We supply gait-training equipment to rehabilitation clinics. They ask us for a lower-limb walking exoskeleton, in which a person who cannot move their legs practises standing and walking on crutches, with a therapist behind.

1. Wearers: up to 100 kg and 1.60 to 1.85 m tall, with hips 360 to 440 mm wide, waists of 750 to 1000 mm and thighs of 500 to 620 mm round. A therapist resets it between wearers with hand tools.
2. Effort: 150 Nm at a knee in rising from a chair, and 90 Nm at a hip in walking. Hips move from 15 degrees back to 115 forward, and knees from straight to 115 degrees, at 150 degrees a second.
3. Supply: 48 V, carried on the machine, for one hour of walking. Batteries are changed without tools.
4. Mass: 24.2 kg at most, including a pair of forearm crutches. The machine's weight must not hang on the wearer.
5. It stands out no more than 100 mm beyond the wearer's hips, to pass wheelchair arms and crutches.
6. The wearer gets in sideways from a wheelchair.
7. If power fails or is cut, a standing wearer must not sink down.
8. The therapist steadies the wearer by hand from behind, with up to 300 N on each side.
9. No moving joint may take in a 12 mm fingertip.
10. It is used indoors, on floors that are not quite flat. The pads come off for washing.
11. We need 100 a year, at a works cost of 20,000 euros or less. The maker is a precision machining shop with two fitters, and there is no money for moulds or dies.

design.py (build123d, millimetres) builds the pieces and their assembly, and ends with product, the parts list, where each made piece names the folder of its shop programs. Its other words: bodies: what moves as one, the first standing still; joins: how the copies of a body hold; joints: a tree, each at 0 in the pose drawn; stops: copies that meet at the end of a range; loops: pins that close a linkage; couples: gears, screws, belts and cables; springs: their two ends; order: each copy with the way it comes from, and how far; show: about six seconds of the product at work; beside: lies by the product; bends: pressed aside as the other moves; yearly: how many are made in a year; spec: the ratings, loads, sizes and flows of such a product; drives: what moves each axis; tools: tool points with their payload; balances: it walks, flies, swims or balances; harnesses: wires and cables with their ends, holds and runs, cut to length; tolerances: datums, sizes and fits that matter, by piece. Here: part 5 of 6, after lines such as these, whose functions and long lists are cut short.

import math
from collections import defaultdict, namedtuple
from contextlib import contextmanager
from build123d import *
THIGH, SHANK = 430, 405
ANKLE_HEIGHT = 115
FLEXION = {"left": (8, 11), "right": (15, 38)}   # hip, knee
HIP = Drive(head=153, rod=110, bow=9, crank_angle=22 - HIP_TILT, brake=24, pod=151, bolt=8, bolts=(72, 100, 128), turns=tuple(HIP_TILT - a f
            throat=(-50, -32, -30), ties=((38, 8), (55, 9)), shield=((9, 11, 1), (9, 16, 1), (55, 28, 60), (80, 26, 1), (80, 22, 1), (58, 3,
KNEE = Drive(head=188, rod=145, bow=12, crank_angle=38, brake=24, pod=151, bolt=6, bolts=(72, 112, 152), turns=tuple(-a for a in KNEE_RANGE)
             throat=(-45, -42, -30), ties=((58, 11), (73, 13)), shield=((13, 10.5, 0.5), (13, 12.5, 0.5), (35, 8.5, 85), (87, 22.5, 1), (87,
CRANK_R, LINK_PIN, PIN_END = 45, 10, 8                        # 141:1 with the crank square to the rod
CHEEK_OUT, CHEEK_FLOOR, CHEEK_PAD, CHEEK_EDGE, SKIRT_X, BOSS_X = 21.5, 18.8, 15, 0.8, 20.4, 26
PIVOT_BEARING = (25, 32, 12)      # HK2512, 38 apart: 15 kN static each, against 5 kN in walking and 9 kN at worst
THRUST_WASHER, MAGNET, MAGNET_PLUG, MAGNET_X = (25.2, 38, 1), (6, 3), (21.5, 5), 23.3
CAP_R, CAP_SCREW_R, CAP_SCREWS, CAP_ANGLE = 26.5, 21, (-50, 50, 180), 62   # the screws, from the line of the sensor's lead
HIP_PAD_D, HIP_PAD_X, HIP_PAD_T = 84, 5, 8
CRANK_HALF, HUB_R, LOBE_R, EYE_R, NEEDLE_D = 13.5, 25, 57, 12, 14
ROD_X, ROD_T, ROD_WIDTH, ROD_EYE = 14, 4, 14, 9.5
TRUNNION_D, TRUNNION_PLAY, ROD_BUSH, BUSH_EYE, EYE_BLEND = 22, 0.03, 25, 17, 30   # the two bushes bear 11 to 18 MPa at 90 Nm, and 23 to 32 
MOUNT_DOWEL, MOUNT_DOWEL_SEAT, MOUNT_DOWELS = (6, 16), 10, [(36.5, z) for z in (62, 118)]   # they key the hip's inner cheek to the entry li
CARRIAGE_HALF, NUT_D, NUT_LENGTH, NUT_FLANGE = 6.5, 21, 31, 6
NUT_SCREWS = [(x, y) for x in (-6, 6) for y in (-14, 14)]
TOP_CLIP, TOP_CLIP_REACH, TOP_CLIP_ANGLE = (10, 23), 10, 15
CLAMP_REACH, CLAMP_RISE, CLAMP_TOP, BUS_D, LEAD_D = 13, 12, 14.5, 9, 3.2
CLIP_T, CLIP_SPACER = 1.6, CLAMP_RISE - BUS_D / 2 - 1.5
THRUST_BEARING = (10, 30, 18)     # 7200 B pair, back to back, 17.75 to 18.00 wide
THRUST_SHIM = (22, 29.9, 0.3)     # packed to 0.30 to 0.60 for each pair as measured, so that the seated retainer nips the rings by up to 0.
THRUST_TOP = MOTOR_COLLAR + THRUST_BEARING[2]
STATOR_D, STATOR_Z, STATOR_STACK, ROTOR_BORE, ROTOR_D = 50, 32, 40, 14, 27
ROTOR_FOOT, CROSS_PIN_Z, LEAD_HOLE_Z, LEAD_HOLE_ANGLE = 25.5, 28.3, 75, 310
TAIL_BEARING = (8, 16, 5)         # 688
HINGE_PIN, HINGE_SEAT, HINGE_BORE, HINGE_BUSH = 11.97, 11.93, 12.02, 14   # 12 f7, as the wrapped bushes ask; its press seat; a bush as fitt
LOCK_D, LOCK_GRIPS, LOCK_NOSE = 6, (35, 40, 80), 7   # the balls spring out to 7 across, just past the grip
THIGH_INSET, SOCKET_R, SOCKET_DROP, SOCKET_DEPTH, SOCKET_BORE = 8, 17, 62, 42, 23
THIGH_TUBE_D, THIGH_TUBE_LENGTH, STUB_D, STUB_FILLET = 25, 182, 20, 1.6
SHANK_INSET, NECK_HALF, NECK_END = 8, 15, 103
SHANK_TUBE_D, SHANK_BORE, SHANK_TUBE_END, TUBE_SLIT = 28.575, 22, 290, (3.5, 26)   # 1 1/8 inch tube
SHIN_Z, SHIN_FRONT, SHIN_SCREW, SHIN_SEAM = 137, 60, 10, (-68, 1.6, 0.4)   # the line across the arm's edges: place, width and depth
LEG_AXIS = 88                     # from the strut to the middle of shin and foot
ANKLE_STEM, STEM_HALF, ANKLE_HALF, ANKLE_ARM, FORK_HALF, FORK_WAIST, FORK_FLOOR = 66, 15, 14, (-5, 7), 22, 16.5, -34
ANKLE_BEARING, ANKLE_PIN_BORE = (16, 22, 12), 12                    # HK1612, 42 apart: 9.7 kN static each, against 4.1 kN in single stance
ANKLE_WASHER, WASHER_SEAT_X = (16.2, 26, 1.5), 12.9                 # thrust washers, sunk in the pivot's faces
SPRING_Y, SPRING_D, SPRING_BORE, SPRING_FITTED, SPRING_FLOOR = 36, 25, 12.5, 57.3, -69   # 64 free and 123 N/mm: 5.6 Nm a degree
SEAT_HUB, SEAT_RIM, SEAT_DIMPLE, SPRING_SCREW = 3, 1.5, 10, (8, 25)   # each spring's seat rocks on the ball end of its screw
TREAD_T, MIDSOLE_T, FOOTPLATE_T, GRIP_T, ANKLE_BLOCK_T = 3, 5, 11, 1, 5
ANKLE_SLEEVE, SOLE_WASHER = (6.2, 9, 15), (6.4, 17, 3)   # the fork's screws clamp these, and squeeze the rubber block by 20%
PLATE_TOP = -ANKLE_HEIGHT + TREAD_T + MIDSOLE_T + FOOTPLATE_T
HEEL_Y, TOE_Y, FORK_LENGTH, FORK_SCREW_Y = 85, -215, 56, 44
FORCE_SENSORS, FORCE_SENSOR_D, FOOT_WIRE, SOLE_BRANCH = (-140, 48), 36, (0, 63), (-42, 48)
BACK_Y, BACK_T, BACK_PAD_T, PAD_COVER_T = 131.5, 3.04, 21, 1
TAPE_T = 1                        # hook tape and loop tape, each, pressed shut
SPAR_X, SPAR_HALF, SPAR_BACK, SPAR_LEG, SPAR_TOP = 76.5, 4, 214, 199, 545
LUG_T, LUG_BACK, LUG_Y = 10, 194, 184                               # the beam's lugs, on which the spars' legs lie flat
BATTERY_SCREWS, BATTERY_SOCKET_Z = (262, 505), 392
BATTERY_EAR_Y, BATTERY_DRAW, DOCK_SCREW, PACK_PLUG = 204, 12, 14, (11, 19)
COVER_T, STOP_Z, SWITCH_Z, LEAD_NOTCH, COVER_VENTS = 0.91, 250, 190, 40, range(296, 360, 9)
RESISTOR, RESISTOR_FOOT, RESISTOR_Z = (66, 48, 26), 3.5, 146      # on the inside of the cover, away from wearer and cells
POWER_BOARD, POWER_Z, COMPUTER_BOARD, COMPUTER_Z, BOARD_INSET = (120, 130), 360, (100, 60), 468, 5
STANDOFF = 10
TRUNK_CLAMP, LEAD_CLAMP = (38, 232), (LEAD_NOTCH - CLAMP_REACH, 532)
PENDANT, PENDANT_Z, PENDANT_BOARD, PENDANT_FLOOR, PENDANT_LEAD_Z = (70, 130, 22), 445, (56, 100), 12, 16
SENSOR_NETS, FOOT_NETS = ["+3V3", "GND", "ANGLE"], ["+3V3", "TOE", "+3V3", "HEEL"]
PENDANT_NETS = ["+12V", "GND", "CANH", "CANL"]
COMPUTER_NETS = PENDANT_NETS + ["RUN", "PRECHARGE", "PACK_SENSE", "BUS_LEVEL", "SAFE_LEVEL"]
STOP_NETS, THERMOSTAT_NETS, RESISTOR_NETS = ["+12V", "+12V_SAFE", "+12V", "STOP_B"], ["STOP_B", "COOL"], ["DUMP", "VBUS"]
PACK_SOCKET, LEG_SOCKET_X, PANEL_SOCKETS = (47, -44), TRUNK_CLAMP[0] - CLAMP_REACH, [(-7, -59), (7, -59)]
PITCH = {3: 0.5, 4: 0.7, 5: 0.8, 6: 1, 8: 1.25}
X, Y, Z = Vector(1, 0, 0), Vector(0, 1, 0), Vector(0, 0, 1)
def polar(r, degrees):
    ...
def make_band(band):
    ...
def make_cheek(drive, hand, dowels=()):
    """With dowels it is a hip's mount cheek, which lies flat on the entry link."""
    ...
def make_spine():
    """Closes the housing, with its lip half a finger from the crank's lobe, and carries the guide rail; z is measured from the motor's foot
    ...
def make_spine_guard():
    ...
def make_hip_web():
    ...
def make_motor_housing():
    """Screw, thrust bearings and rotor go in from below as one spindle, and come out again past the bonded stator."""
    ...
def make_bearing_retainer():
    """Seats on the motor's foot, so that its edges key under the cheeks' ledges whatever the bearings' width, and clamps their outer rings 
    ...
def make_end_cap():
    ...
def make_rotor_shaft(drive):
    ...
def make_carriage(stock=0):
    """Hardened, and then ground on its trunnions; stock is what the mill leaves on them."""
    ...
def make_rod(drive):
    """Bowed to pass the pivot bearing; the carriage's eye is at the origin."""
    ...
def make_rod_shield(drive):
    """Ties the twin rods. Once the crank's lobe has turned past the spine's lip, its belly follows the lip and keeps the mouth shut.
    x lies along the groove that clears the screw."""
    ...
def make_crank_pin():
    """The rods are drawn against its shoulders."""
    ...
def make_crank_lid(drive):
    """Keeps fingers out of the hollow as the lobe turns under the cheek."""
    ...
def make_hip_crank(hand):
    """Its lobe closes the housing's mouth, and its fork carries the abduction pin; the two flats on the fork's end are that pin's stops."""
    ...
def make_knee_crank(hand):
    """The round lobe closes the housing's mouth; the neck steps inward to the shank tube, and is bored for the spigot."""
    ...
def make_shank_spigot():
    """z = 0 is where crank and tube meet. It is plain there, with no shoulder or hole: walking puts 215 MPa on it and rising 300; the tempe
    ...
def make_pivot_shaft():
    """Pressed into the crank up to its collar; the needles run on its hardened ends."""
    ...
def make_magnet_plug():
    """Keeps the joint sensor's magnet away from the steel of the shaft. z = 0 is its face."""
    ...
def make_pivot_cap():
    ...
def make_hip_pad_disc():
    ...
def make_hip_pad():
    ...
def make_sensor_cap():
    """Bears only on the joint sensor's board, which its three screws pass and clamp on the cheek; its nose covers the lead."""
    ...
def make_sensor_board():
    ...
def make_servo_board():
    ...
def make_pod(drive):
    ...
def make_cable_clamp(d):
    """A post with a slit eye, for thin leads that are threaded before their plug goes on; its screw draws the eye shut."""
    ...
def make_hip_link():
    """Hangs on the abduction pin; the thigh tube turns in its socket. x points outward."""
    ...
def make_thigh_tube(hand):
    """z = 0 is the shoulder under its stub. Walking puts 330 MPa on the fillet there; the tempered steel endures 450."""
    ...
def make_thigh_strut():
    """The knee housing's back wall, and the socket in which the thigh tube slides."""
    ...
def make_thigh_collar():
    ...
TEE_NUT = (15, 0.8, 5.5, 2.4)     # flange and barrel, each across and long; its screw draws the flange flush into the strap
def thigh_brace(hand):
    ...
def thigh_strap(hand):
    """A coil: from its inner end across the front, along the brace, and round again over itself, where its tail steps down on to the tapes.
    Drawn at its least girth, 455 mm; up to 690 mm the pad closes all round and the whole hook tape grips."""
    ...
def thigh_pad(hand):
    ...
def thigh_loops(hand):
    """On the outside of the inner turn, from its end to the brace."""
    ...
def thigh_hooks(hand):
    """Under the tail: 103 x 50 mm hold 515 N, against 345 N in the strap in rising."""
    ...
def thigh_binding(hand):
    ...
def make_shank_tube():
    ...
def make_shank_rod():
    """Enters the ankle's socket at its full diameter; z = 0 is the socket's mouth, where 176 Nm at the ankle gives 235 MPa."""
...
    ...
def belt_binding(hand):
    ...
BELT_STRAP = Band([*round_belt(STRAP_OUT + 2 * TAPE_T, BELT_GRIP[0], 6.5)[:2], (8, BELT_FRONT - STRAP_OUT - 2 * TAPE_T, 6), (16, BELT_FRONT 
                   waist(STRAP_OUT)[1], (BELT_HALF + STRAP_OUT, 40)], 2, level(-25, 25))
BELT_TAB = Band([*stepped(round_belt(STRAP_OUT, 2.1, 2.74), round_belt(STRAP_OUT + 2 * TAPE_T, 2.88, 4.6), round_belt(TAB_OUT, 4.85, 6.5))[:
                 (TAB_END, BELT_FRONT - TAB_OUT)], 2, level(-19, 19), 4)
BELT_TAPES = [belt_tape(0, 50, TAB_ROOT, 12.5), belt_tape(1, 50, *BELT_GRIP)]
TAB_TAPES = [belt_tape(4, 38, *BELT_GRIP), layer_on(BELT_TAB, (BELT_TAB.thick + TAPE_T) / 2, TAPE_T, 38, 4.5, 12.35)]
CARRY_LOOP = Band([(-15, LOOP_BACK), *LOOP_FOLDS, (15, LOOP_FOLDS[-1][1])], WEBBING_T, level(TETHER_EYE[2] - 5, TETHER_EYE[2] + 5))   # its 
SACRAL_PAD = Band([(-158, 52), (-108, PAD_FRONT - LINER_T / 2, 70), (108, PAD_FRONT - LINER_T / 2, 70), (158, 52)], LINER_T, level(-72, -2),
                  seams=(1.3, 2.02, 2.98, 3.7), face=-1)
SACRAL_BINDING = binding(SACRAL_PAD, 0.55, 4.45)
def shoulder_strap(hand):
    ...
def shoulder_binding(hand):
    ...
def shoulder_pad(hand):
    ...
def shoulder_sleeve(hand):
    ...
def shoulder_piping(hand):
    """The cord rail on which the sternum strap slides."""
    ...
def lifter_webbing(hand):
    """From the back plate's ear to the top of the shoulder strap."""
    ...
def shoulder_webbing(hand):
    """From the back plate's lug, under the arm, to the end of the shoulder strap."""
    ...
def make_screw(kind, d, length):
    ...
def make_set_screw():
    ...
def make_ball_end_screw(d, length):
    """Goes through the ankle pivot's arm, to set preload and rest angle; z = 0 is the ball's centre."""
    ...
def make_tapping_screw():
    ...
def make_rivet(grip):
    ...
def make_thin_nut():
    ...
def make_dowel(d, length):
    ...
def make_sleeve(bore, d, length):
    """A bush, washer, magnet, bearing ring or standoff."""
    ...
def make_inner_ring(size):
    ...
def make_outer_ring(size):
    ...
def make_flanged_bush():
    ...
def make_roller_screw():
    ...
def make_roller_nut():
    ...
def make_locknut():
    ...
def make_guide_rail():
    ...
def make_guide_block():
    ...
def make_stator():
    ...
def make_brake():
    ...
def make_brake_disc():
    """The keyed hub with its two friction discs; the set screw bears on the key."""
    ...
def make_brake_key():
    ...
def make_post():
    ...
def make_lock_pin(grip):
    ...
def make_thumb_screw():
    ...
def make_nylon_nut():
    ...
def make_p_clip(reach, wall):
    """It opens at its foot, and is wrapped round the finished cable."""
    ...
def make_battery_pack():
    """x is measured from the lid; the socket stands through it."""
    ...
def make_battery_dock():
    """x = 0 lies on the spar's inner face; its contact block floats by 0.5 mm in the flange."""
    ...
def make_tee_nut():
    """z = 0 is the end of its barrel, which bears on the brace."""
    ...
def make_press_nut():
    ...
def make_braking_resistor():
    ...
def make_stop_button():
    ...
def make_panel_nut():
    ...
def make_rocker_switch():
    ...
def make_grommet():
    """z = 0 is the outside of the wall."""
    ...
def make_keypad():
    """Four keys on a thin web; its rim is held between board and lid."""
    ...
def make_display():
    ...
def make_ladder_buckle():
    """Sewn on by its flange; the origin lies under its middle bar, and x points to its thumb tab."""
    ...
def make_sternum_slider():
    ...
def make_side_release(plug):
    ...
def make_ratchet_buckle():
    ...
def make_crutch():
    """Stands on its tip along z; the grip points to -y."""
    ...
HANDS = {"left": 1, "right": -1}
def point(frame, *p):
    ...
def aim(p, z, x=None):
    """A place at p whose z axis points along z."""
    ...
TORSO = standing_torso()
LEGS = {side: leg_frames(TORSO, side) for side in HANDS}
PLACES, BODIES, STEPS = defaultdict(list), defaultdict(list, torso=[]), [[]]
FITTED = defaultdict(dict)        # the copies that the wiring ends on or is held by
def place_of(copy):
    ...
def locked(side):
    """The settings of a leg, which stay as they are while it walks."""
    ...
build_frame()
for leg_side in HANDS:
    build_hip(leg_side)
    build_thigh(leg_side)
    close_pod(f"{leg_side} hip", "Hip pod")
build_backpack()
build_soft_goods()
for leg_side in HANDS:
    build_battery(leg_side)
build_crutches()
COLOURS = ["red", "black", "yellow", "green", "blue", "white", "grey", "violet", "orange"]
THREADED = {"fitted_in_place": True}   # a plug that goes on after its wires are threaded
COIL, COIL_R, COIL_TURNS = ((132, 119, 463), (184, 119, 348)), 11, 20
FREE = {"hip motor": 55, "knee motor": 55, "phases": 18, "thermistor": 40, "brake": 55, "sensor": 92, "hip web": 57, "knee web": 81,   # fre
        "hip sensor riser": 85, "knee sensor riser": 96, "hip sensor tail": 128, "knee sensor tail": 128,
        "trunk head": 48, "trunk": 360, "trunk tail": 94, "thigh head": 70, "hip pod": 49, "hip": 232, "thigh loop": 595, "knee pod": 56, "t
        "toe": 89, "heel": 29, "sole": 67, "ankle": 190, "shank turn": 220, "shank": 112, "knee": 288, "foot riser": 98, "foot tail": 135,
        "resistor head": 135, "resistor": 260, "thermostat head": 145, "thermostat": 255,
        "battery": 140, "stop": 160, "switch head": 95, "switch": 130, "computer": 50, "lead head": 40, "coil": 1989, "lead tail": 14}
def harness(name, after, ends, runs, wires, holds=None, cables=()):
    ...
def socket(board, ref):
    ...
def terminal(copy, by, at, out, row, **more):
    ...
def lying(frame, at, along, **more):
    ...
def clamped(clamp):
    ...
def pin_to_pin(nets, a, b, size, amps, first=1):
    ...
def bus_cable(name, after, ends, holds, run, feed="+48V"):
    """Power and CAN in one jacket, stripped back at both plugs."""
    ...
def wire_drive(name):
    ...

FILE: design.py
def wire_leg(side):
    hand, leg, hip, knee = HANDS[side], LEGS[side], FITTED[f"{side} hip"], FITTED[f"{side} knee"]
    n, clip = (3 - hand) // 2, place_of(hip["clip"])
    in_pod = lambda drive: lying(place_of(drive["stator"]), (drive["out"] * 16, -36, 36), (-drive["out"], 0.1, 1.1), by="strip", body=drive["body"])
    eye = (TOP_CLIP_REACH, 0, BUS_D / 2 + 1)
    bus_cable(f"{side} trunk cable", f"@{side} hip drive",
              {"from": socket("Power board-1", f"J{n + 2}"), "from strip": lying(TORSO, (hand * LEG_SOCKET_X, BACK_Y + CLAMP_RISE, TRUNK_CLAMP[1] + 12), Z, by="strip"),
               "to strip": lying(clip, (eye[0], -hand * 7, eye[2]), Y, by="strip", body=hip["body"]), "to": socket(hip["board"], f"J{n}")},
              {"plate": clamped(FITTED[side]["trunk clamp"]), "clip": lying(clip, eye, Y, by=hip["clip"])},
              ["from", FREE["trunk head"], "from strip", 12, "plate", FREE["trunk"], point(TORSO, hand * 32, 160, 165), point(TORSO, hand * SPAR_X, 168, 146),
               point(TORSO, hand * 160, 132, 150), point(TORSO, hand * 172, 88, 160), "clip", 7, "to strip", FREE["trunk tail"], "to"], f"LEG{n}")
    # it crosses the hip on the outside
    bus_cable(f"{side} thigh cable", FITTED[side]["brace"],
              {"from": socket(hip["board"], f"J{3 - n}") | {"after": f"@{side} leg"}, "from strip": in_pod(hip), "to strip": in_pod(knee), "to": socket(knee["board"], f"J{n}")},
              {"hip": clamped(hip["clamp"]) | {"after": f"@{side} leg"}, "link": clamped(FITTED[side]["link clamp"]) | {"after": f"@{side} leg"}, "knee": clamped(knee["clamp"])},
              ["from", FREE["thigh head"], "from strip", FREE["hip pod"], "hip", FREE["hip"], point(leg.hip, hand * 39, 22, 10), "link",
               FREE["thigh loop"], *[point(leg.knee, hand * 44, y, z) for y, z in ((30, 200), (42, 70), (-15, 5), (-70, 70))], "knee",
               FREE["knee pod"], "to strip", FREE["thigh tail"], "to"])

    (toe, heel), sole_z = FITTED[side]["cells"], TREAD_T + MIDSOLE_T / 2 - ANKLE_HEIGHT
    round_shank = lambda r, angle, z: (hand * polar(r, angle)[0], polar(r, angle)[1], z)
    motor, deck, inner = place_of(knee["stator"]), place_of(knee["board"]), -knee["out"]
    branch, toe_end = Vector(hand * SOLE_BRANCH[0], SOLE_BRANCH[1], sole_z), Vector(-hand * LEG_AXIS, FORCE_SENSORS[0], sole_z)
    toe_end += (branch - toe_end).normalized() * (FORCE_SENSOR_D / 2)
    low, high = ANKLE_STEM + 8 - SHANK, -218

    def cell(copy, y):
        way = Vector(hand * (SOLE_BRANCH[0] + LEG_AXIS), SOLE_BRANCH[1] - y).normalized()
        return terminal(copy, "lead", way * (FORCE_SENSOR_D / 2) + Z * (MIDSOLE_T / 2), way, Z.cross(way), pitch=1.1)

    harness(f"{side} foot lead", f"@{side} foot",
            {"toe": cell(toe, FORCE_SENSORS[0]), "heel": cell(heel, FORCE_SENSORS[1]), "servo": socket(knee["board"], "J7") | THREADED},
            [["toe", FREE["toe"], "channel", FREE["toe"], "branch"], ["heel", FREE["heel"], "branch"],
             ["branch", FREE["sole"], point(leg.foot, -hand * 4, FOOT_WIRE[1] - 1.5, sole_z), point(leg.foot, *FOOT_WIRE, PLATE_TOP), "fork"],
             {"via": ["fork", FREE["ankle"], point(leg.foot, -hand * 14, 62, -25), point(leg.foot, -hand * 24, 36, 26), "rod",
                      FREE["shank turn"], *[point(leg.shank, *round_shank(28, 135 + 60 * k, low + (high - low) * k / 6)) for k in range(1, 6)], "tube",
                      FREE["shank"], point(leg.shank, *round_shank(22.5, 135, -SHIN_Z)), "neck", FREE["knee"], point(knee["frame"], inner * 36, 2, 0), "thigh",
                      FREE["foot riser"], point(motor, inner * 27, -40, 16), point(motor, inner * 19, -32, 42), "motor", FREE["foot tail"], point(deck, inner * 20, -35, 2),
                      point(deck, inner * 8, -18, 19), point(deck, 8, 10, 18), "servo"], "cover": "sleeve"}],
            [[net, f"{('toe', 'heel')[k // 2]}.{k % 2 + 1}", f"servo.{k + 1}", f"AWG28 flex {COLOURS[k]}", 0.01] for k, net in enumerate(FOOT_NETS)],
            {"channel": lying(leg.foot, (toe_end + branch) / 2, branch - toe_end, by="tape", on=FITTED[side]["plate"]),
             "motor": lying(motor, (inner * 20, -21.3, 70), Z, by="tape", on=knee["housing"]),
             "branch": lying(leg.foot, branch, (hand, 0.6, 0)),
             "fork": lying(leg.foot, (0, FORK_LENGTH + LEAD_D / 2, PLATE_TOP + 12), Z, tie=FITTED[side]["fork"]),
             "rod": lying(leg.shank, round_shank((SHANK_BORE + LEAD_D) / 2, 135, low), Z, tie=FITTED[side]["rod"]),
             **{hold: lying(leg.shank, round_shank((SHANK_TUBE_D + LEAD_D) / 2, 135, z), Z, tie=FITTED[side]["tube"]) for hold, z in (("tube", high), ("neck", -NECK_END - 7))},
             "thigh": clamped(knee["lead clamp"])})

    harness(f"{side} battery lead", "Power board-1",
            {"dock": terminal(FITTED[side]["dock"], "solder", (-8, 0, 0), -X, Z, pitch=7.2), "board": socket("Power board-1", f"J{n}") | {"keyed": "labelled L and R"}},
            [["dock", FREE["battery"], point(TORSO, hand * 36, 176, BATTERY_SOCKET_Z - 6), point(TORSO, hand * 42, 196, 345), "board"]],
            [["GND", "dock.1", "board.1", "AWG12 silicone black", 15], [f"PACK{n}", "dock.2", "board.2", "AWG12 silicone red", 15]])


def wire_backpack():
    spades = lambda copy, depth: terminal(copy, "spade 4.8", (0, 0, -depth), -Z, X, pitch=7)
    inside = lambda *points: [point(TORSO, *p) for p in points]
    harness("stop lead", "Power board-1", {"board": socket("Power board-1", "J5"), "stop": terminal("Stop button-1", "spade 2.8", (0, 0, -28), -Z, X, pitch=4.5)},
            [{"via": ["board", FREE["stop"], *inside((24, 175, 295), (48, 172, STOP_Z + 15), (12, 160, STOP_Z)), "stop"], "cover": "twisted"}],
            pin_to_pin(STOP_NETS, "board", "stop", "AWG24", 0.2))
    for n, (name, nets, size, amps) in enumerate((("resistor", RESISTOR_NETS, "AWG16 silicone", 12), ("thermostat", THERMOSTAT_NETS, "AWG24 PTFE", 0.01))):
        side = 1 - 2 * n
        harness(f"{name} lead", "Power board-1",
                {"board": socket("Power board-1", f"J{8 + n}"), name: terminal("Braking resistor-1", "spade 4.8", (side * RESISTOR[0] / 2, 0, 16), X * side, Z, pitch=7)},
                [{"via": ["board", FREE[f"{name} head"], *inside((side * 28, 185, 312), (side * 58, 186, 275)), "spar",
                          FREE[name], *inside((side * 50, 185, 200), (side * 66, 196, 165)), name], "cover": "twisted"}],
                pin_to_pin(nets, "board", name, size, amps), {"spar": lying(TORSO, (side * (SPAR_X - SPAR_HALF - 3 + 1.5 * n), 190, 236), Z, by="tape", on=f"Spar {list(HANDS)[n]}-1")})
    harness("switch lead", "Power board-1", {"board": socket("Power board-1", "J6"), "switch": spades("Power switch-1", 17.1)},
            [{"via": ["board", FREE["switch head"], *inside((-7, 160, 288)), "plate", FREE["switch"], *inside((-5, 138, SWITCH_Z - 20)), "switch"], "cover": "twisted"}],
            pin_to_pin(["KEY_IN", "KEY_OUT"], "board", "switch", "AWG24", 0.3), {"plate": lying(TORSO, (-7, BACK_Y + 1.5, 240), Z, by="tape", on="Back plate-1")})
    harness("computer link", "Computer board-1", {"power": socket("Power board-1", "J7"), "computer": socket("Computer board-1", "J1")},
            [["power", FREE["computer"], "computer"]], pin_to_pin(COMPUTER_NETS, "power", "computer", "AWG26", 0.2))

    start, end = map(Vector, COIL)
    coil, eye_y, grommet = TORSO * aim(start, end - start, Y), BACK_Y + CLAMP_RISE, place_of("Lead grommet-1")
    length = (end - start).length
    turns = [point(coil, *polar(COIL_R, 30 * k), length * k / (12 * COIL_TURNS) + max(0, k - 12 * COIL_TURNS) ** 2 / 2 - min(0, k) ** 2 / 2)
             for k in range(-7, 12 * COIL_TURNS + 8)]
    over = inside((LEAD_NOTCH, eye_y, 585), (100, eye_y, 590), (116, 122, 550), (116, 112, 510))
    behind = inside((205, 125, 292), (195, 215, 320), (100, 235, 338), (0, 235, 338))
    harness("coiled lead", "Computer board-1",
            {"computer": socket("Computer board-1", "J2"), "top strip": lying(TORSO, (LEAD_NOTCH, eye_y, LEAD_CLAMP[1] - 10), Z, by="strip"),
             "end strip": lying(grommet, (0, 0, -6), Z, by="strip"), "controller": socket("Controller board-1", "J1") | THREADED},
            [["computer", FREE["lead head"], "top strip", 10, "plate"], {"via": ["plate", FREE["coil"], *over, *turns, *behind, "grommet"], "dressed": True},
             ["grommet", 6, "end strip", FREE["lead tail"], "controller"]],
            pin_to_pin(PENDANT_NETS, "computer", "top strip", "AWG28", 0.05) + pin_to_pin(PENDANT_NETS, "controller", "end strip", "AWG28", 0.05),
            {"plate": clamped(FITTED["torso"]["lead clamp"]), "grommet": lying(grommet, (0, 0, 0), Z, by="Lead grommet-1")},
            [{"kind": "4x0.08 coiled cable", "d": LEAD_D, "from": "top strip", "to": "end strip",
              "cores": [[net, str(k + 1), str(k + 1), COLOURS[k], 0.05] for k, net in enumerate(PENDANT_NETS)]}])


for leg_side in HANDS:
    wire_drive(f"{leg_side} hip")
    wire_drive(f"{leg_side} knee")
    wire_leg(leg_side)
wire_backpack()


def copies(piece, shape):
    return [place * shape for place in PLACES[piece]]


if __name__ == "__main__":
    assembly = Compound(children=[
        *copies("Back plate", make_back_plate()),  # Back plate
        *copies("Pelvic beam", make_pelvic_beam()),  # Pelvic beam
        *copies("Back film", make_back_film()),  # Back film
        *copies("Spar left", make_spar(1)),  # Spar left
        *copies("Spar right", make_spar(-1)),  # Spar right
        *copies("Handle", make_handle()),  # Handle
        *copies("Handle socket", make_handle_socket()),  # Handle socket
        *copies("Side rail", make_side_rail()),  # Side rail
        *copies("Rail block", make_rail_block()),  # Rail block
        *copies("Width slide", make_width_slide()),  # Width slide
        *copies("Entry link left", make_entry_link(1)),  # Entry link left
        *copies("Entry link right", make_entry_link(-1)),  # Entry link right
        *copies("Hip cheek A", make_cheek(HIP, 1)),  # Hip cheek A
        *copies("Hip cheek B", make_cheek(HIP, -1)),  # Hip cheek B
        *copies("Hip mount cheek A", make_cheek(HIP, 1, MOUNT_DOWELS)),  # Hip mount cheek A
        *copies("Hip mount cheek B", make_cheek(HIP, -1, MOUNT_DOWELS)),  # Hip mount cheek B
        *copies("Knee cheek A", make_cheek(KNEE, 1)),  # Knee cheek A
        *copies("Knee cheek B", make_cheek(KNEE, -1)),  # Knee cheek B
        *copies("Spine", make_spine()),  # Spine
        *copies("Spine guard", make_spine_guard()),  # Spine guard
        *copies("Hip web", make_hip_web()),  # Hip web
        *copies("Thigh strut", make_thigh_strut()),  # Thigh strut
        *copies("Motor housing", make_motor_housing()),  # Motor housing
        *copies("Bearing retainer", make_bearing_retainer()),  # Bearing retainer
        *copies("Motor end cap", make_end_cap()),  # Motor end cap
        *copies("Rotor shaft", make_rotor_shaft(KNEE)),  # Rotor shaft
        *copies("Carriage", make_carriage()),  # Carriage
        *copies("Hip rod", make_rod(HIP)),  # Hip rod
        *copies("Knee rod", make_rod(KNEE)),  # Knee rod
        *copies("Hip rod shield", make_rod_shield(HIP)),  # Hip rod shield
        *copies("Knee rod shield", make_rod_shield(KNEE)),  # Knee rod shield
        *copies("Crank pin", make_crank_pin()),  # Crank pin
        *copies("Hip crank left", make_hip_crank(1)),  # Hip crank left
        *copies("Hip crank right", make_hip_crank(-1)),  # Hip crank right
        *copies("Knee crank left", make_knee_crank(1)),  # Knee crank left
        *copies("Knee crank right", make_knee_crank(-1)),  # Knee crank right
        *copies("Hip crank lid", make_crank_lid(HIP)),  # Hip crank lid
        *copies("Knee crank lid", make_crank_lid(KNEE)),  # Knee crank lid
        *copies("Pivot shaft", make_pivot_shaft()),  # Pivot shaft
        *copies("Magnet plug", make_magnet_plug()),  # Magnet plug
        *copies("Pivot cap", make_pivot_cap()),  # Pivot cap
        *copies("Hip pad disc", make_hip_pad_disc()),  # Hip pad disc
        *copies("Hip pad", make_hip_pad()),  # Hip pad
        *copies("Sensor cap", make_sensor_cap()),  # Sensor cap
        *copies("Hip pod", make_pod(HIP)),  # Hip pod
        *copies("Knee pod", make_pod(KNEE)),  # Knee pod
        *copies("Lead clamp", make_cable_clamp(LEAD_D)),  # Lead clamp
        *copies("Hip link", make_hip_link()),  # Hip link
        *copies("Thigh tube left", make_thigh_tube(1)),  # Thigh tube left
        *copies("Thigh tube right", make_thigh_tube(-1)),  # Thigh tube right
        *copies("Thigh collar", make_thigh_collar()),  # Thigh collar
        *copies("Thigh brace left", make_band(thigh_brace(1))),  # Thigh brace left
        *copies("Thigh brace right", make_band(thigh_brace(-1))),  # Thigh brace right
        *copies("Thigh pad left", make_band(thigh_pad(1))),  # Thigh pad left
        *copies("Thigh pad right", make_band(thigh_pad(-1))),  # Thigh pad right
        *copies("Shank tube", make_shank_tube()),  # Shank tube
        *copies("Shank spigot", make_shank_spigot()),  # Shank spigot
        *copies("Shank rod", make_shank_rod()),  # Shank rod
        *copies("Shank collar", make_shank_collar()),  # Shank collar
        *copies("Shin arm", make_shin_arm()),  # Shin arm
        *copies("Shin shell", make_band(SHIN_SHELL)),  # Shin shell
        *copies("Shin pad", make_band(SHIN_PAD)),  # Shin pad
        *copies("Shin strap", make_band(SHIN_STRAP)),  # Shin strap
        *copies("Shin strap tab", make_band(SHIN_TAB)),  # Shin strap tab
        *copies("Ankle pivot", make_ankle_pivot()),  # Ankle pivot
        *copies("Ankle fork", make_ankle_fork()),  # Ankle fork
        *copies("Ankle pin", make_ankle_pin()),  # Ankle pin
        *copies("Ankle cap", make_ankle_cap()),  # Ankle cap
        *copies("Spring seat", make_spring_seat()),  # Spring seat
        *copies("Ankle block", make_ankle_block()),  # Ankle block
        *copies("Footplate left", make_footplate(1)),  # Footplate left
        *copies("Footplate right", make_footplate(-1)),  # Footplate right
        *copies("Midsole", make_midsole()),  # Midsole
        *copies("Tread", make_tread()),  # Tread
        *copies("Foot grip", make_foot_grip()),  # Foot grip
        *copies("Heel cup", make_heel_cup()),  # Heel cup
        *copies("Instep strap", make_band(INSTEP_STRAP)),  # Instep strap
        *copies("Instep pad", make_band(INSTEP_PAD)),  # Instep pad
        *copies("Case cover", make_band(case_cover())),  # Case cover
        *copies("Controller cradle", make_cradle()),  # Controller cradle
        *copies("Battery shell left", make_battery_shell(1)),  # Battery shell left
        *copies("Battery shell right", make_battery_shell(-1)),  # Battery shell right
        *copies("Battery lid", make_battery_lid()),  # Battery lid
        *copies("Controller shell", make_pendant_shell()),  # Controller shell
        *copies("Controller lid", make_pendant_lid()),  # Controller lid
        *copies("Back pad", make_back_pad()),  # Back pad
        *copies("Back pad cover", make_back_pad_cover()),  # Back pad cover
        *copies("Sacral pad", make_band(SACRAL_PAD)),  # Sacral pad
        *copies("Belt liner left", make_band(belt_liner(1))),  # Belt liner left
        *copies("Belt liner right", make_band(belt_liner(-1))),  # Belt liner right
        *copies("Belt strap", make_band(BELT_STRAP)),  # Belt strap
        *copies("Belt tab", make_band(BELT_TAB)),  # Belt tab
        *copies("Thigh strap left", make_band(thigh_strap(1))),  # Thigh strap left
        *copies("Thigh strap right", make_band(thigh_strap(-1))),  # Thigh strap right
        *copies("Belt half left", make_band(belt_facing(1))),  # Belt half left
        *copies("Belt half right", make_band(belt_facing(-1))),  # Belt half right
        *copies("Shoulder strap left", make_band(shoulder_strap(1))),  # Shoulder strap left
        *copies("Shoulder strap right", make_band(shoulder_strap(-1))),  # Shoulder strap right
        *copies("Shoulder pad left", make_band(shoulder_pad(1))),  # Shoulder pad left

        *copies("Shoulder pad right", make_band(shoulder_pad(-1))),  # Shoulder pad right
        *copies("Shoulder webbing left", make_band(shoulder_webbing(1))),  # Shoulder webbing left
        *copies("Shoulder webbing right", make_band(shoulder_webbing(-1))),  # Shoulder webbing right
        *copies("Lifter webbing left", make_band(lifter_webbing(1))),  # Lifter webbing left
        *copies("Lifter webbing right", make_band(lifter_webbing(-1))),  # Lifter webbing right
        *copies("Shoulder sleeve left", make_band(shoulder_sleeve(1))),  # Shoulder sleeve left
        *copies("Shoulder sleeve right", make_band(shoulder_sleeve(-1))),  # Shoulder sleeve right
        *copies("Shoulder piping left", make_band(shoulder_piping(1))),  # Shoulder piping left
        *copies("Shoulder piping right", make_band(shoulder_piping(-1))),  # Shoulder piping right
        *copies("Sternum strap", make_sternum_strap()),  # Sternum strap
        *copies("Carry loop", make_band(CARRY_LOOP)),  # Carry loop
        *copies("Back pad yoke", make_back_pad_yoke()),  # Back pad yoke
        *copies("Strap plate", make_strap_plate()),  # Strap plate
        *copies("Belt bar", make_belt_bar()),  # Belt bar
        *copies("Servo board", make_servo_board()),  # Servo board
        *copies("Joint sensor board", make_sensor_board()),  # Joint sensor board
        *copies("Power board", make_power_board()),  # Power board
        *copies("Computer board", make_board(COMPUTER_BOARD)),  # Computer board
        *copies("Controller board", make_board(PENDANT_BOARD)),  # Controller board
        *copies("Cap screw M3x20", make_screw("ISO4762", 3, 20)),  # Cap screw M3x20
        *copies("Cap screw M4x20", make_screw("ISO4762", 4, 20)),  # Cap screw M4x20
        *copies("Cap screw M5x16", make_screw("ISO4762", 5, 16)),  # Cap screw M5x16
        *copies("Cap screw M6x20", make_screw("ISO4762", 6, 20)),  # Cap screw M6x20
        *copies("Cap screw M8x25", make_screw("ISO4762", 8, 25)),  # Cap screw M8x25
        *copies("Button screw M3x6", make_screw("ISO7380", 3, 6)),  # Button screw M3x6
        *copies("Button screw M3x8", make_screw("ISO7380", 3, 8)),  # Button screw M3x8
        *copies("Button screw M4x8", make_screw("ISO7380", 4, 8)),  # Button screw M4x8
        *copies("Button screw M4x10", make_screw("ISO7380", 4, 10)),  # Button screw M4x10
        *copies("Button screw M4x12", make_screw("ISO7380", 4, 12)),  # Button screw M4x12
        *copies("Button screw M4x14", make_screw("ISO7380", 4, 14)),  # Button screw M4x14
        *copies("Button screw M4x20", make_screw("ISO7380", 4, 20)),  # Button screw M4x20
        *copies("Button screw M5x10", make_screw("ISO7380", 5, 10)),  # Button screw M5x10
        *copies("Button screw M5x12", make_screw("ISO7380", 5, 12)),  # Button screw M5x12
        *copies("Button screw M6x16", make_screw("ISO7380", 6, 16)),  # Button screw M6x16
        *copies("Button screw M6x30", make_screw("ISO7380", 6, 30)),  # Button screw M6x30
        *copies("Countersunk screw M3x10", make_screw("ISO10642", 3, 10)),  # Countersunk screw M3x10
        *copies("Countersunk screw M3x14", make_screw("ISO10642", 3, 14)),  # Countersunk screw M3x14
        *copies("Countersunk screw M4x8", make_screw("ISO10642", 4, 8)),  # Countersunk screw M4x8
        *copies("Countersunk screw M4x12", make_screw("ISO10642", 4, 12)),  # Countersunk screw M4x12
        *copies("Countersunk screw M4x14", make_screw("ISO10642", 4, 14)),  # Countersunk screw M4x14
        *copies("Countersunk screw M4x16", make_screw("ISO10642", 4, 16)),  # Countersunk screw M4x16
        *copies("Countersunk screw M4x25", make_screw("ISO10642", 4, 25)),  # Countersunk screw M4x25
        *copies("Countersunk screw M6x20", make_screw("ISO10642", 6, 20)),  # Countersunk screw M6x20
        *copies("Countersunk screw M8x20", make_screw("ISO10642", 8, 20)),  # Countersunk screw M8x20
        *copies("Dowel 3x18", make_dowel(3, 18)),  # Dowel 3x18
        *copies("Dowel 4x20", make_dowel(4, 20)),  # Dowel 4x20
        *copies("Dowel 4x36", make_dowel(4, 36)),  # Dowel 4x36
        *copies("Dowel 6x16", make_dowel(*MOUNT_DOWEL)),  # Dowel 6x16
        *copies("Dowel 6x20", make_dowel(6, 2 * SPAR_HALF + BATTERY_DRAW)),  # Dowel 6x20
        *copies("Dowel 6x24", make_dowel(6, 24)),  # Dowel 6x24
        *copies("Dowel 6x28", make_dowel(6, 28)),  # Dowel 6x28
        *copies("Dowel 8x18", make_dowel(8, 2 * SPAR_HALF + LUG_T)),  # Dowel 8x18
        *copies("Set screw M3x4", make_set_screw()),  # Set screw M3x4
        *copies("Set screw M8x25", make_ball_end_screw(*SPRING_SCREW)),  # Set screw M8x25
        *copies("Tapping screw", make_tapping_screw()),  # Tapping screw
        *copies("Washer M8", make_sleeve(8.4, 16, 1.6)),  # Washer M8
        *copies("Thin nut M8", make_thin_nut()),  # Thin nut M8
        *copies("Washer M5", make_sleeve(5.3, 10, 1)),  # Washer M5
        *copies("Nylon nut M4", make_nylon_nut()),  # Nylon nut M4
        *copies("Rivet 4x5", make_rivet(5)),  # Rivet 4x5
        *copies("Rivet 4x6", make_rivet(6)),  # Rivet 4x6
        *copies("Rivet 4x7", make_rivet(7)),  # Rivet 4x7
        *copies("Standoff", make_sleeve(3, 4.2, STANDOFF)),  # Standoff
        *copies("Sensor magnet", make_sleeve(0, *MAGNET)),  # Sensor magnet
        *copies("Tail bearing inner", make_inner_ring(TAIL_BEARING)),  # Tail bearing inner
        *copies("Tail bearing outer", make_outer_ring(TAIL_BEARING)),  # Tail bearing outer
        *copies("Power switch", make_rocker_switch()),  # Power switch
        *copies("Pivot bearing", make_sleeve(PIVOT_BEARING[0] + 0.04, *PIVOT_BEARING[1:])),  # Pivot bearing
        *copies("Thrust washer", make_sleeve(*THRUST_WASHER)),  # Thrust washer
        *copies("Thrust bearing inner", make_inner_ring(THRUST_BEARING)),  # Thrust bearing inner
        *copies("Thrust bearing outer", make_outer_ring(THRUST_BEARING)),  # Thrust bearing outer
        *copies("Bearing shim", make_sleeve(*THRUST_SHIM)),  # Bearing shim
        *copies("Dowel 12x40", make_dowel(HINGE_PIN, 40)),  # Dowel 12x40
        *copies("Dowel 12x70", make_dowel(HINGE_PIN, 70)),  # Dowel 12x70
        *copies("Ankle sleeve", make_sleeve(*ANKLE_SLEEVE)),  # Ankle sleeve
        *copies("Ankle spring", make_sleeve(SPRING_BORE, SPRING_D, SPRING_FITTED)),  # Ankle spring
        *copies("Ankle buffer", make_ankle_buffer()),  # Ankle buffer
        *copies("Sole washer", make_sleeve(*SOLE_WASHER)),  # Sole washer
        *copies("Rivet washer", make_sleeve(4.3, 12, 1)),  # Rivet washer
        *copies("Thumb screw", make_thumb_screw()),  # Thumb screw
        *copies("Press nut M4", make_press_nut()),  # Press nut M4
        *copies("Tee nut M4", make_tee_nut()),  # Tee nut M4
        *copies("Ladder strap", make_band(LADDER_STRAP)),  # Ladder strap
        *copies("Thigh loop tape left", make_band(thigh_loops(1))),  # Thigh loop tape left
        *copies("Thigh hook tape left", make_band(thigh_hooks(1))),  # Thigh hook tape left
        *copies("Thigh loop tape right", make_band(thigh_loops(-1))),  # Thigh loop tape right
        *copies("Thigh hook tape right", make_band(thigh_hooks(-1))),  # Thigh hook tape right
        *copies("Shin loop tape", make_band(SHIN_TAPES[0])),  # Shin loop tape
        *copies("Shin hook tape", make_band(SHIN_TAPES[1])),  # Shin hook tape
        *copies("Belt loop tape", make_band(BELT_TAPES[0])),  # Belt loop tape
        *copies("Belt hook tape", make_band(BELT_TAPES[1])),  # Belt hook tape
        *copies("Tab loop tape", make_band(TAB_TAPES[0])),  # Tab loop tape
        *copies("Tab hook tape", make_band(TAB_TAPES[1])),  # Tab hook tape
        *copies("Back pad tape", make_back_pad_tape()),  # Back pad tape
        *copies("Hip pad tape", make_sleeve(2 * CAP_R, HIP_PAD_D - 8, 2 * TAPE_T)),  # Hip pad tape
        *copies("Shin pad tape", make_band(SHIN_PAD_TAPE)),  # Shin pad tape
        *copies("Instep pad tape", make_band(INSTEP_TAPE)),  # Instep pad tape
        *copies("Thigh binding left", make_band(thigh_binding(1))),  # Thigh binding left
        *copies("Thigh binding right", make_band(thigh_binding(-1))),  # Thigh binding right
        *copies("Belt binding left", make_band(belt_binding(1))),  # Belt binding left
        *copies("Belt binding right", make_band(belt_binding(-1))),  # Belt binding right
        *copies("Shoulder binding left", make_band(shoulder_binding(1))),  # Shoulder binding left
        *copies("Shoulder binding right", make_band(shoulder_binding(-1))),  # Shoulder binding right
        *copies("Shin binding", make_band(SHIN_BINDING)),  # Shin binding
        *copies("Sacral binding", make_band(SACRAL_BINDING)),  # Sacral binding
        *copies("Needle bearing", make_sleeve(LINK_PIN + 0.04, NEEDLE_D, 10)),  # Needle bearing
        *copies("Rod bush", make_sleeve(TRUNNION_D + 0.01, ROD_BUSH, ROD_T)),  # Rod bush
        *copies("Hinge bush", make_sleeve(HINGE_BORE, HINGE_BUSH, 20)),  # Hinge bush
        *copies("Ankle bearing", make_sleeve(ANKLE_BEARING[0] + 0.04, *ANKLE_BEARING[1:])),  # Ankle bearing
        *copies("Ankle washer", make_sleeve(*ANKLE_WASHER)),  # Ankle washer
        *copies("Socket bush", make_sleeve(STUB_D, SOCKET_BORE, 10)),  # Socket bush
        *copies("Flanged bush", make_flanged_bush()),  # Flanged bush
        *copies("Roller screw", make_roller_screw()),  # Roller screw
        *copies("Roller nut", make_roller_nut()),  # Roller nut
        *copies("Locknut", make_locknut()),  # Locknut
        *copies("Guide rail", make_guide_rail()),  # Guide rail
        *copies("Guide block", make_guide_block()),  # Guide block
        *copies("Stator", make_stator()),  # Stator
        *copies("Rotor", make_sleeve(ROTOR_BORE, ROTOR_D, STATOR_STACK + 2)),  # Rotor
        *copies("Brake body", make_brake()),  # Brake body
        *copies("Brake disc", make_brake_disc()),  # Brake disc
        *copies("Brake key", make_brake_key()),  # Brake key
        *copies("Board post", make_post()),  # Board post
        *copies("Lock pin 35", make_lock_pin(LOCK_GRIPS[0])),  # Lock pin 35
        *copies("Lock pin 40", make_lock_pin(LOCK_GRIPS[1])),  # Lock pin 40
        *copies("Lock pin 80", make_lock_pin(LOCK_GRIPS[2])),  # Lock pin 80
        *copies("Cable clip", make_p_clip(TOP_CLIP_REACH, 1)),  # Cable clip
        *copies("Bus clamp", make_p_clip(CLAMP_REACH, 1.5)),  # Bus clamp
        *copies("Clamp spacer", make_sleeve(4.3, 9, CLIP_SPACER)),  # Clamp spacer
        *copies("Force sensor", make_sleeve(0, FORCE_SENSOR_D, MIDSOLE_T)),  # Force sensor
        *copies("Battery pack", make_battery_pack()),  # Battery pack
        *copies("Battery dock", make_battery_dock()),  # Battery dock
        *copies("Braking resistor", make_braking_resistor()),  # Braking resistor
        *copies("Stop button", make_stop_button()),  # Stop button
        *copies("Stop button nut", make_panel_nut()),  # Stop button nut
        *copies("Lead grommet", make_grommet()),  # Lead grommet
        *copies("Keypad", make_keypad()),  # Keypad
        *copies("Cable bush 5", make_sleeve(4, 5, CHEEK_OUT - CHEEK_PAD)),  # Cable bush 5
        *copies("Cable bush 7", make_sleeve(6, 7, 4.5)),  # Cable bush 7
        *copies("Sole bush", make_sleeve(6, 7, FOOTPLATE_T)),  # Sole bush
        *copies("Display", make_display()),  # Display
        *copies("Ladder buckle", make_ladder_buckle()),  # Ladder buckle
        *copies("Sternum slider", make_sternum_slider()),  # Sternum slider
        *copies("Sternum socket", make_side_release(False)),  # Sternum socket
        *copies("Sternum plug", make_side_release(True)),  # Sternum plug
        *copies("Ratchet buckle", make_ratchet_buckle()),  # Ratchet buckle
        *copies("Crutch", make_crutch()),  # Crutch
    ])

AL7075, AL6061, STEEL, STAINLESS = "aluminium 7075-T6", "aluminium 6061-T6", "alloy steel 42CrMo4", "stainless steel 303"
CASE_STEEL = "case-hardening steel 16MnCr5"
BLACK, DARK, GREY = "#26262a anodised aluminium", "#47484e anodised aluminium", "#85878e anodised aluminium"
SHELL, CLOTH, WEBBING, EDGING = "#393a40 paint", "#242427 fabric", "#3d393b fabric", "#323033 fabric"
PAD_TAPE, EDGE_TAPE = "self-adhesive hook and loop tape, washable", "woven binding tape, cut from the roll"
MOTOR = "frameless brushless motor 50x40, 48 V 330 W, 0.85 Nm rated, 2.2 Nm peak, 3700 rpm, with thermistor"
ROLLER_SCREW = "planetary roller screw 8x2 with flanged nut, 7.5 kN dynamic and 11 kN static, end machined"
GUIDE = "miniature linear guide MGN12H, rail tapped from below"
BRAKE = "spring-applied twin-disc holding brake 56x24, 48 V 8 W, 3 Nm, keyed hub"


def made(folder, material, finish):
    return {"folder": folder, "material": material, "finish": finish}


def bought(name, grams, material="steel", finish=None, **more):
    return {"bought": name, "grams": grams, "material": material, "finish": finish or material, **more}


def thread(male, d, start, end, pitch=None):
    return {"male": male, "d": d, "pitch": pitch or PITCH[d], "from": start, "to": end}


def stride(left, right, seconds):
    move = {}
    for side, (hip, knee, ankle) in (("left", left), ("right", right)):
        move |= {f"{side} hip": hip - FLEXION[side][0], f"{side} knee": knee - FLEXION[side][1], f"{side} ankle": ankle, **locked(side)}
    return {"move": move, "seconds": seconds}


STANCE, SWING, STRIKE, PUSH = (5, 6, -2), (48, 78, 0), (24, 5, -8), (-10, 14, 9)

product = {
    "name": "Lower-limb walking exoskeleton",
    "yearly": 100,
    "pieces": {
        "Back plate": made("back_plate", AL6061, BLACK),
        "Pelvic beam": made("pelvic_beam", AL7075, BLACK),
        "Back film": made("back_film", "PC V0", "black plastic"),
        "Spar left": made("spar_left", AL6061, BLACK),
        "Spar right": made("spar_right", AL6061, BLACK),
        "Handle": made("handle", "aluminium 6061-T4", BLACK),
        "Handle socket": made("handle_socket", AL7075, BLACK),
        "Side rail": made("side_rail", AL6061, BLACK),
        "Rail block": made("rail_block", AL7075, BLACK),
        "Width slide": made("width_slide", AL7075, BLACK),
        "Entry link left": made("entry_link_left", AL7075, BLACK),
        "Entry link right": made("entry_link_right", AL7075, BLACK),
        "Hip cheek A": made("hip_cheek_a", AL7075, DARK),
        "Hip cheek B": made("hip_cheek_b", AL7075, DARK),
        "Hip mount cheek A": made("hip_mount_cheek_a", AL7075, DARK),
        "Hip mount cheek B": made("hip_mount_cheek_b", AL7075, DARK),
        "Knee cheek A": made("knee_cheek_a", AL7075, GREY),
        "Knee cheek B": made("knee_cheek_b", AL7075, GREY),
        "Spine": made("spine", AL7075, BLACK),
        "Spine guard": made("spine_guard", "rubber CR", "black rubber"),
        "Hip web": made("hip_web", AL7075, DARK),
        "Thigh strut": made("thigh_strut", AL7075, GREY),
        "Motor housing": made("motor_housing", AL7075, BLACK),
        "Bearing retainer": made("bearing_retainer", AL7075, "aluminium"),
        "Motor end cap": made("motor_end_cap", AL6061, "aluminium"),
        "Rotor shaft": made("rotor_shaft", STAINLESS, "stainless steel"),
        "Carriage": made("carriage", STEEL, "blackened steel"),
        "Hip rod": made("hip_rod", STEEL, "blackened steel"),
        "Knee rod": made("knee_rod", STEEL, "blackened steel"),
        "Hip rod shield": made("hip_rod_shield", AL6061, BLACK),
        "Knee rod shield": made("knee_rod_shield", AL6061, BLACK),
        "Crank pin": made("crank_pin", CASE_STEEL, "steel"),
        "Hip crank left": made("hip_crank_left", AL7075, BLACK),
        "Hip crank right": made("hip_crank_right", AL7075, BLACK),
        "Knee crank left": made("knee_crank_left", AL7075, DARK),
        "Knee crank right": made("knee_crank_right", AL7075, DARK),
        "Hip crank lid": made("hip_crank_lid", AL7075, BLACK),
        "Knee crank lid": made("knee_crank_lid", AL7075, DARK),
        "Pivot shaft": made("pivot_shaft", CASE_STEEL, "steel"),
        "Magnet plug": made("magnet_plug", AL6061, "aluminium"),
        "Pivot cap": made("pivot_cap", AL6061, BLACK),
        "Hip pad disc": made("hip_pad_disc", "PA12", "black plastic"),
        "Hip pad": made("hip_pad", "foam", CLOTH),
        "Sensor cap": made("sensor_cap", "PA12", SHELL),
        "Hip pod": made("hip_pod", "PA12", SHELL),
        "Knee pod": made("knee_pod", "PA12", "#70737c paint"),
        "Lead clamp": made("lead_clamp", "PA12", "black plastic"),
        "Hip link": made("hip_link", AL7075, BLACK),
        "Thigh tube left": made("thigh_tube_left", STEEL, "blackened steel"),
        "Thigh tube right": made("thigh_tube_right", STEEL, "blackened steel"),
        "Thigh collar": made("thigh_collar", AL7075, BLACK),
        "Thigh brace left": made("thigh_brace_left", AL7075, BLACK),
        "Thigh brace right": made("thigh_brace_right", AL7075, BLACK),
        "Thigh pad left": made("thigh_pad_left", "foam", CLOTH),
        "Thigh pad right": made("thigh_pad_right", "foam", CLOTH),
        "Shank tube": made("shank_tube", AL7075, BLACK),
        "Shank spigot": made("shank_spigot", STEEL, "blackened steel"),
        "Shank rod": made("shank_rod", STEEL, "blackened steel"),
        "Shank collar": made("shank_collar", AL7075, BLACK),
        "Shin arm": made("shin_arm", AL7075, BLACK),
        "Shin shell": made("shin_shell", "ABS", "black plastic"),
        "Shin pad": made("shin_pad", "foam", CLOTH),
        "Shin strap": made("shin_strap", "fabric", CLOTH),
        "Shin strap tab": made("shin_strap_tab", "fabric", WEBBING),
        "Ankle pivot": made("ankle_pivot", AL7075, "#a9a7a2 anodised aluminium"),   # stronger and lighter than grade 2 titanium
        "Ankle fork": made("ankle_fork", AL7075, BLACK),
        "Ankle pin": made("ankle_pin", CASE_STEEL, "steel"),
        "Ankle cap": made("ankle_cap", AL6061, BLACK),
        "Spring seat": made("spring_seat", CASE_STEEL, "blackened steel"),
        "Ankle block": made("ankle_block", "rubber NR", "black rubber"),
        "Footplate left": made("footplate_left", AL7075, BLACK),
        "Footplate right": made("footplate_right", AL7075, BLACK),
        "Midsole": made("midsole", "foam", "black rubber"),
        "Tread": made("tread", "rubber NR", "#8e2f24 rubber"),
        "Foot grip": made("foot_grip", "rubber NR", "black rubber"),
        "Heel cup": made("heel_cup", "PA12", "black plastic"),
        "Instep strap": made("instep_strap", "fabric", WEBBING),
        "Instep pad": made("instep_pad", "foam", CLOTH),
        "Case cover": made("case_cover", "aluminium 5052-H32", SHELL),
        "Controller cradle": made("controller_cradle", "PA12", "black plastic"),
        "Battery shell left": made("battery_shell_left", "PA12", SHELL),
        "Battery shell right": made("battery_shell_right", "PA12", SHELL),
        "Battery lid": made("battery_lid", "ABS V0", "black plastic"),
        "Controller shell": made("controller_shell", "PA12", SHELL),
        "Controller lid": made("controller_lid", "PA12", SHELL),
        "Back pad": made("back_pad", "foam", "grey foam"),
        "Back pad cover": made("back_pad_cover", "fabric", CLOTH),
        "Sacral pad": made("sacral_pad", "foam", CLOTH),
        "Belt liner left": made("belt_liner_left", "foam", CLOTH),
        "Belt liner right": made("belt_liner_right", "foam", CLOTH),
        "Belt strap": made("belt_strap", "fabric", WEBBING),
        "Belt tab": made("belt_tab", "fabric", "#4c4c50 fabric"),
        "Thigh strap left": made("thigh_strap_left", "fabric", CLOTH),
        "Thigh strap right": made("thigh_strap_right", "fabric", CLOTH),
        "Belt half left": made("belt_half_left", "fabric", CLOTH),
        "Belt half right": made("belt_half_right", "fabric", CLOTH),
        "Shoulder strap left": made("shoulder_strap_left", "fabric", WEBBING),
        "Shoulder strap right": made("shoulder_strap_right", "fabric", WEBBING),
        "Shoulder pad left": made("shoulder_pad_left", "foam", CLOTH),
        "Shoulder pad right": made("shoulder_pad_right", "foam", CLOTH),
        "Shoulder webbing left": made("shoulder_webbing_left", "fabric", CLOTH),
        "Shoulder webbing right": made("shoulder_webbing_right", "fabric", CLOTH),
        "Lifter webbing left": made("lifter_webbing_left", "fabric", CLOTH),
        "Lifter webbing right": made("lifter_webbing_right", "fabric", CLOTH),
        "Shoulder sleeve left": made("shoulder_sleeve_left", "fabric", CLOTH),
        "Shoulder sleeve right": made("shoulder_sleeve_right", "fabric", CLOTH),
        "Shoulder piping left": made("shoulder_piping_left", "fabric", "#9c2a30 fabric"),
        "Shoulder piping right": made("shoulder_piping_right", "fabric", "#9c2a30 fabric"),
        "Sternum strap": made("sternum_strap", "fabric", CLOTH),
        "Carry loop": made("carry_loop", "fabric", CLOTH),
        "Back pad yoke": made("back_pad_yoke", "fabric", WEBBING),
        "Strap plate": made("strap_plate", AL6061, BLACK),
        "Belt bar": made("belt_bar", AL7075, BLACK),
        "Servo board": made("servo_board", "FR4", "green plastic"),
        "Joint sensor board": made("joint_sensor_board", "FR4", "green plastic"),
        "Power board": made("power_board", "FR4", "green plastic"),
        "Computer board": made("computer_board", "FR4", "green plastic"),
        "Controller board": made("controller_board", "FR4", "green plastic"),
        "Cap screw M3x20": {"bought": "ISO4762 M3x20"},
        "Cap screw M4x20": {"bought": "ISO4762 M4x20"},
        "Cap screw M5x16": {"bought": "ISO4762 M5x16"},
        "Cap screw M6x20": {"bought": "ISO4762 M6x20"},
        "Cap screw M8x25": {"bought": "ISO4762 M8x25"},
        "Button screw M3x6": {"bought": "ISO7380 M3x6"},
        "Button screw M3x8": {"bought": "ISO7380 M3x8"},
        "Button screw M4x8": {"bought": "ISO7380 M4x8"},
        "Button screw M4x10": {"bought": "ISO7380 M4x10"},
        "Button screw M4x12": {"bought": "ISO7380 M4x12"},
        "Button screw M4x14": {"bought": "ISO7380 M4x14"},
        "Button screw M4x20": {"bought": "ISO7380 M4x20"},
        "Button screw M5x10": {"bought": "ISO7380 M5x10"},
        "Button screw M5x12": {"bought": "ISO7380 M5x12"},
        "Button screw M6x16": {"bought": "ISO7380 M6x16"},
        "Button screw M6x30": {"bought": "ISO7380 M6x30"},
        "Countersunk screw M3x10": {"bought": "ISO10642 M3x10"},
        "Countersunk screw M3x14": {"bought": "ISO10642 M3x14"},
        "Countersunk screw M4x8": {"bought": "ISO10642 M4x8"},
        "Countersunk screw M4x12": {"bought": "ISO10642 M4x12"},
        "Countersunk screw M4x14": {"bought": "ISO10642 M4x14"},
        "Countersunk screw M4x16": {"bought": "ISO10642 M4x16"},
        "Countersunk screw M4x25": {"bought": "ISO10642 M4x25"},
        "Countersunk screw M6x20": {"bought": "ISO10642 M6x20"},
        "Countersunk screw M8x20": {"bought": "ISO10642 M8x20"},
        "Dowel 3x18": {"bought": "ISO2338 3x18"},
        "Dowel 4x20": {"bought": "ISO2338 4x20"},
        "Dowel 4x36": {"bought": "ISO2338 4x36"},
        "Dowel 6x20": {"bought": "ISO2338 6x20"},
        "Dowel 6x24": {"bought": "ISO2338 6x24"},
        "Dowel 6x28": {"bought": "ISO2338 6x28"},
        "Dowel 8x18": {"bought": "ISO2338 8x18"},
        "Set screw M3x4": {"bought": "ISO4026 M3x4"},
        "Tapping screw": {"bought": "TAPPING 2.9x9.5"},
        "Washer M8": {"bought": "ISO7089 M8"},
        "Thin nut M8": {"bought": "ISO4035 M8"},
        "Washer M5": {"bought": "ISO7089 M5"},
        "Nylon nut M4": {"bought": "ISO10511 M4"},
        "Rivet 4x5": {"bought": "RIVET 4x5"},
        "Rivet 4x6": {"bought": "RIVET 4x6"},
        "Rivet 4x7": {"bought": "RIVET 4x7"},
        "Standoff": {"bought": "STANDOFF M3x10"},
        "Sensor magnet": bought("encoder magnet 6x3, NdFeB, two poles, diametrically magnetised", 0.6, "steel", "chrome"),
        "Tail bearing inner": {"bought": "BEARING 688"},
        "Tail bearing outer": {"bought": "BEARING 688"},
        "Power switch": {"bought": "SWITCH rocker"},
        "Pivot bearing": bought("drawn cup needle bearing HK2512", 21),
        "Thrust washer": bought("polymer thrust washer 25x38x1", 1, "acetal", "grey plastic"),
        "Thrust bearing inner": bought("angular contact ball bearing pair 7200 B DB 10x30x18", 22),
        "Thrust bearing outer": bought("angular contact ball bearing pair 7200 B DB 10x30x18", 38),
        "Bearing shim": bought("shim rings DIN 988 22x30, packed to 0.30 to 0.60 in steps of 0.05", 1),
        "Dowel 6x16": bought("hardened dowel ISO 8734 6 m6 x 16", 3.5),
        "Dowel 12x40": bought("hardened and ground hinge pin 12 f7 x 40, 60 HRC", 35),
        "Dowel 12x70": bought("hardened and ground hinge pin 12 f7 x 70, 60 HRC", 62),
        "Ankle sleeve": bought("spacer sleeve 6.2x9x15", 4),
        "Set screw M8x25": bought("socket set screw M8 x 25 with ball end R4, hardened 45H", 7.5,
                threads=[thread(True, SPRING_SCREW[0], (0, 0, SPRING_SCREW[1] - SPRING_SCREW[0] / 2), (0, 0, 0))]),
        "Ankle spring": bought("die spring ISO 10243 heavy 25x64, 123 N/mm, shot-peened", 95, "spring steel", "steel"),
        "Ankle buffer": bought("urethane rubber buffer pad 25x20x8, 95 Shore A", 5, "rubber", "black rubber"),
        "Sole washer": bought("thick washer 6.4x17x3 (DIN 7349)", 5),
        "Rivet washer": bought("large washer 4.3x12x1 (ISO 7093)", 0.8),
        "Thumb screw": bought("captive knurled thumb screw M4x15 with waisted shank", 12, "steel", "blackened steel",
                threads=[thread(True, 4, (0, 0, -8.4), (0, 0, -15))]),
        "Press nut M4": bought("knurled self-clinching nut M4", 1, "steel", "zinc steel",
                threads=[thread(False, 4, (0, 0, -2.2), (0, 0, 3))]),
        "Tee nut M4": bought("low tee nut M4 with flat, toothed flange 15 x 0.8", 1.3, "stainless steel",
                threads=[thread(False, 4, (0, 0, 0), (0, 0, -TEE_NUT[1] - TEE_NUT[3]))]),
        "Ladder strap": bought("toothed ladder strap 22 mm for the ratchet buckle", 8, "PA6", "black plastic"),
        "Thigh loop tape left": bought("sew-on loop tape 50 mm, cut from the roll", 7, "fabric", CLOTH),
        "Thigh hook tape left": bought("sew-on hook tape 50 mm, cut from the roll", 2, "fabric", CLOTH),
        "Thigh loop tape right": bought("sew-on loop tape 50 mm, cut from the roll", 7, "fabric", CLOTH),
        "Thigh hook tape right": bought("sew-on hook tape 50 mm, cut from the roll", 2, "fabric", CLOTH),
        "Shin loop tape": bought("sew-on loop tape 38 mm, cut from the roll", 2, "fabric", CLOTH),
        "Shin hook tape": bought("sew-on hook tape 38 mm, cut from the roll", 2, "fabric", CLOTH),
        "Belt loop tape": bought("sew-on loop tape 50 mm, cut from the roll", 11, "fabric", CLOTH),
        "Belt hook tape": bought("sew-on hook tape 50 mm, cut from the roll", 2, "fabric", CLOTH),
        "Tab loop tape": bought("sew-on loop tape 38 mm, cut from the roll", 2, "fabric", CLOTH),
        "Tab hook tape": bought("sew-on hook tape 38 mm, cut from the roll", 5, "fabric", CLOTH),
        "Back pad tape": bought(f"{PAD_TAPE}, 25 mm, cut from the roll", 3, "fabric", CLOTH),
        "Hip pad tape": bought(f"{PAD_TAPE}, die-cut ring 76 mm", 3, "fabric", CLOTH),
        "Shin pad tape": bought(f"{PAD_TAPE}, 25 mm, cut from the roll", 4, "fabric", CLOTH),
        "Instep pad tape": bought(f"heavy {PAD_TAPE}, 25 mm, cut from the roll", 1, "fabric", CLOTH),
        "Thigh binding left": bought(EDGE_TAPE, 4, "fabric", EDGING),
        "Thigh binding right": bought(EDGE_TAPE, 4, "fabric", EDGING),
        "Belt binding left": bought(EDGE_TAPE, 2, "fabric", EDGING),
        "Belt binding right": bought(EDGE_TAPE, 2, "fabric", EDGING),
        "Shoulder binding left": bought(EDGE_TAPE, 2, "fabric", EDGING),
        "Shoulder binding right": bought(EDGE_TAPE, 2, "fabric", EDGING),
        "Shin binding": bought(EDGE_TAPE, 1, "fabric", EDGING),
        "Sacral binding": bought(EDGE_TAPE, 1, "fabric", EDGING),
        "Needle bearing": bought("drawn cup needle bearing HK1010", 4),
        "Rod bush": bought("wrapped PTFE-lined bush 22x25x4", 3, "bronze"),   # parted from a longer bush
        "Hinge bush": bought("wrapped PTFE-lined bush 12x14x20", 6, "bronze"),
        "Ankle bearing": bought("drawn cup needle bearing HK1612", 12),
        "Ankle washer": bought("polymer thrust washer 16x26x1.5", 1, "acetal", "grey plastic"),
        "Socket bush": bought("wrapped PTFE-lined bush 20x23x10", 8, "bronze"),
        "Flanged bush": bought("flanged PTFE-lined bush 20x23x11.5", 12, "bronze"),
        "Roller screw": bought(ROLLER_SCREW, 88,
                threads=[thread(True, 10, (0, 0, THRUST_TOP - 1), (0, 0, ROTOR_FOOT), 0.75)]),
        "Roller nut": bought(ROLLER_SCREW, 80,
                threads=[thread(False, 4, (*p, CARRIAGE_HALF), (*p, CARRIAGE_HALF + NUT_FLANGE)) for p in NUT_SCREWS]),
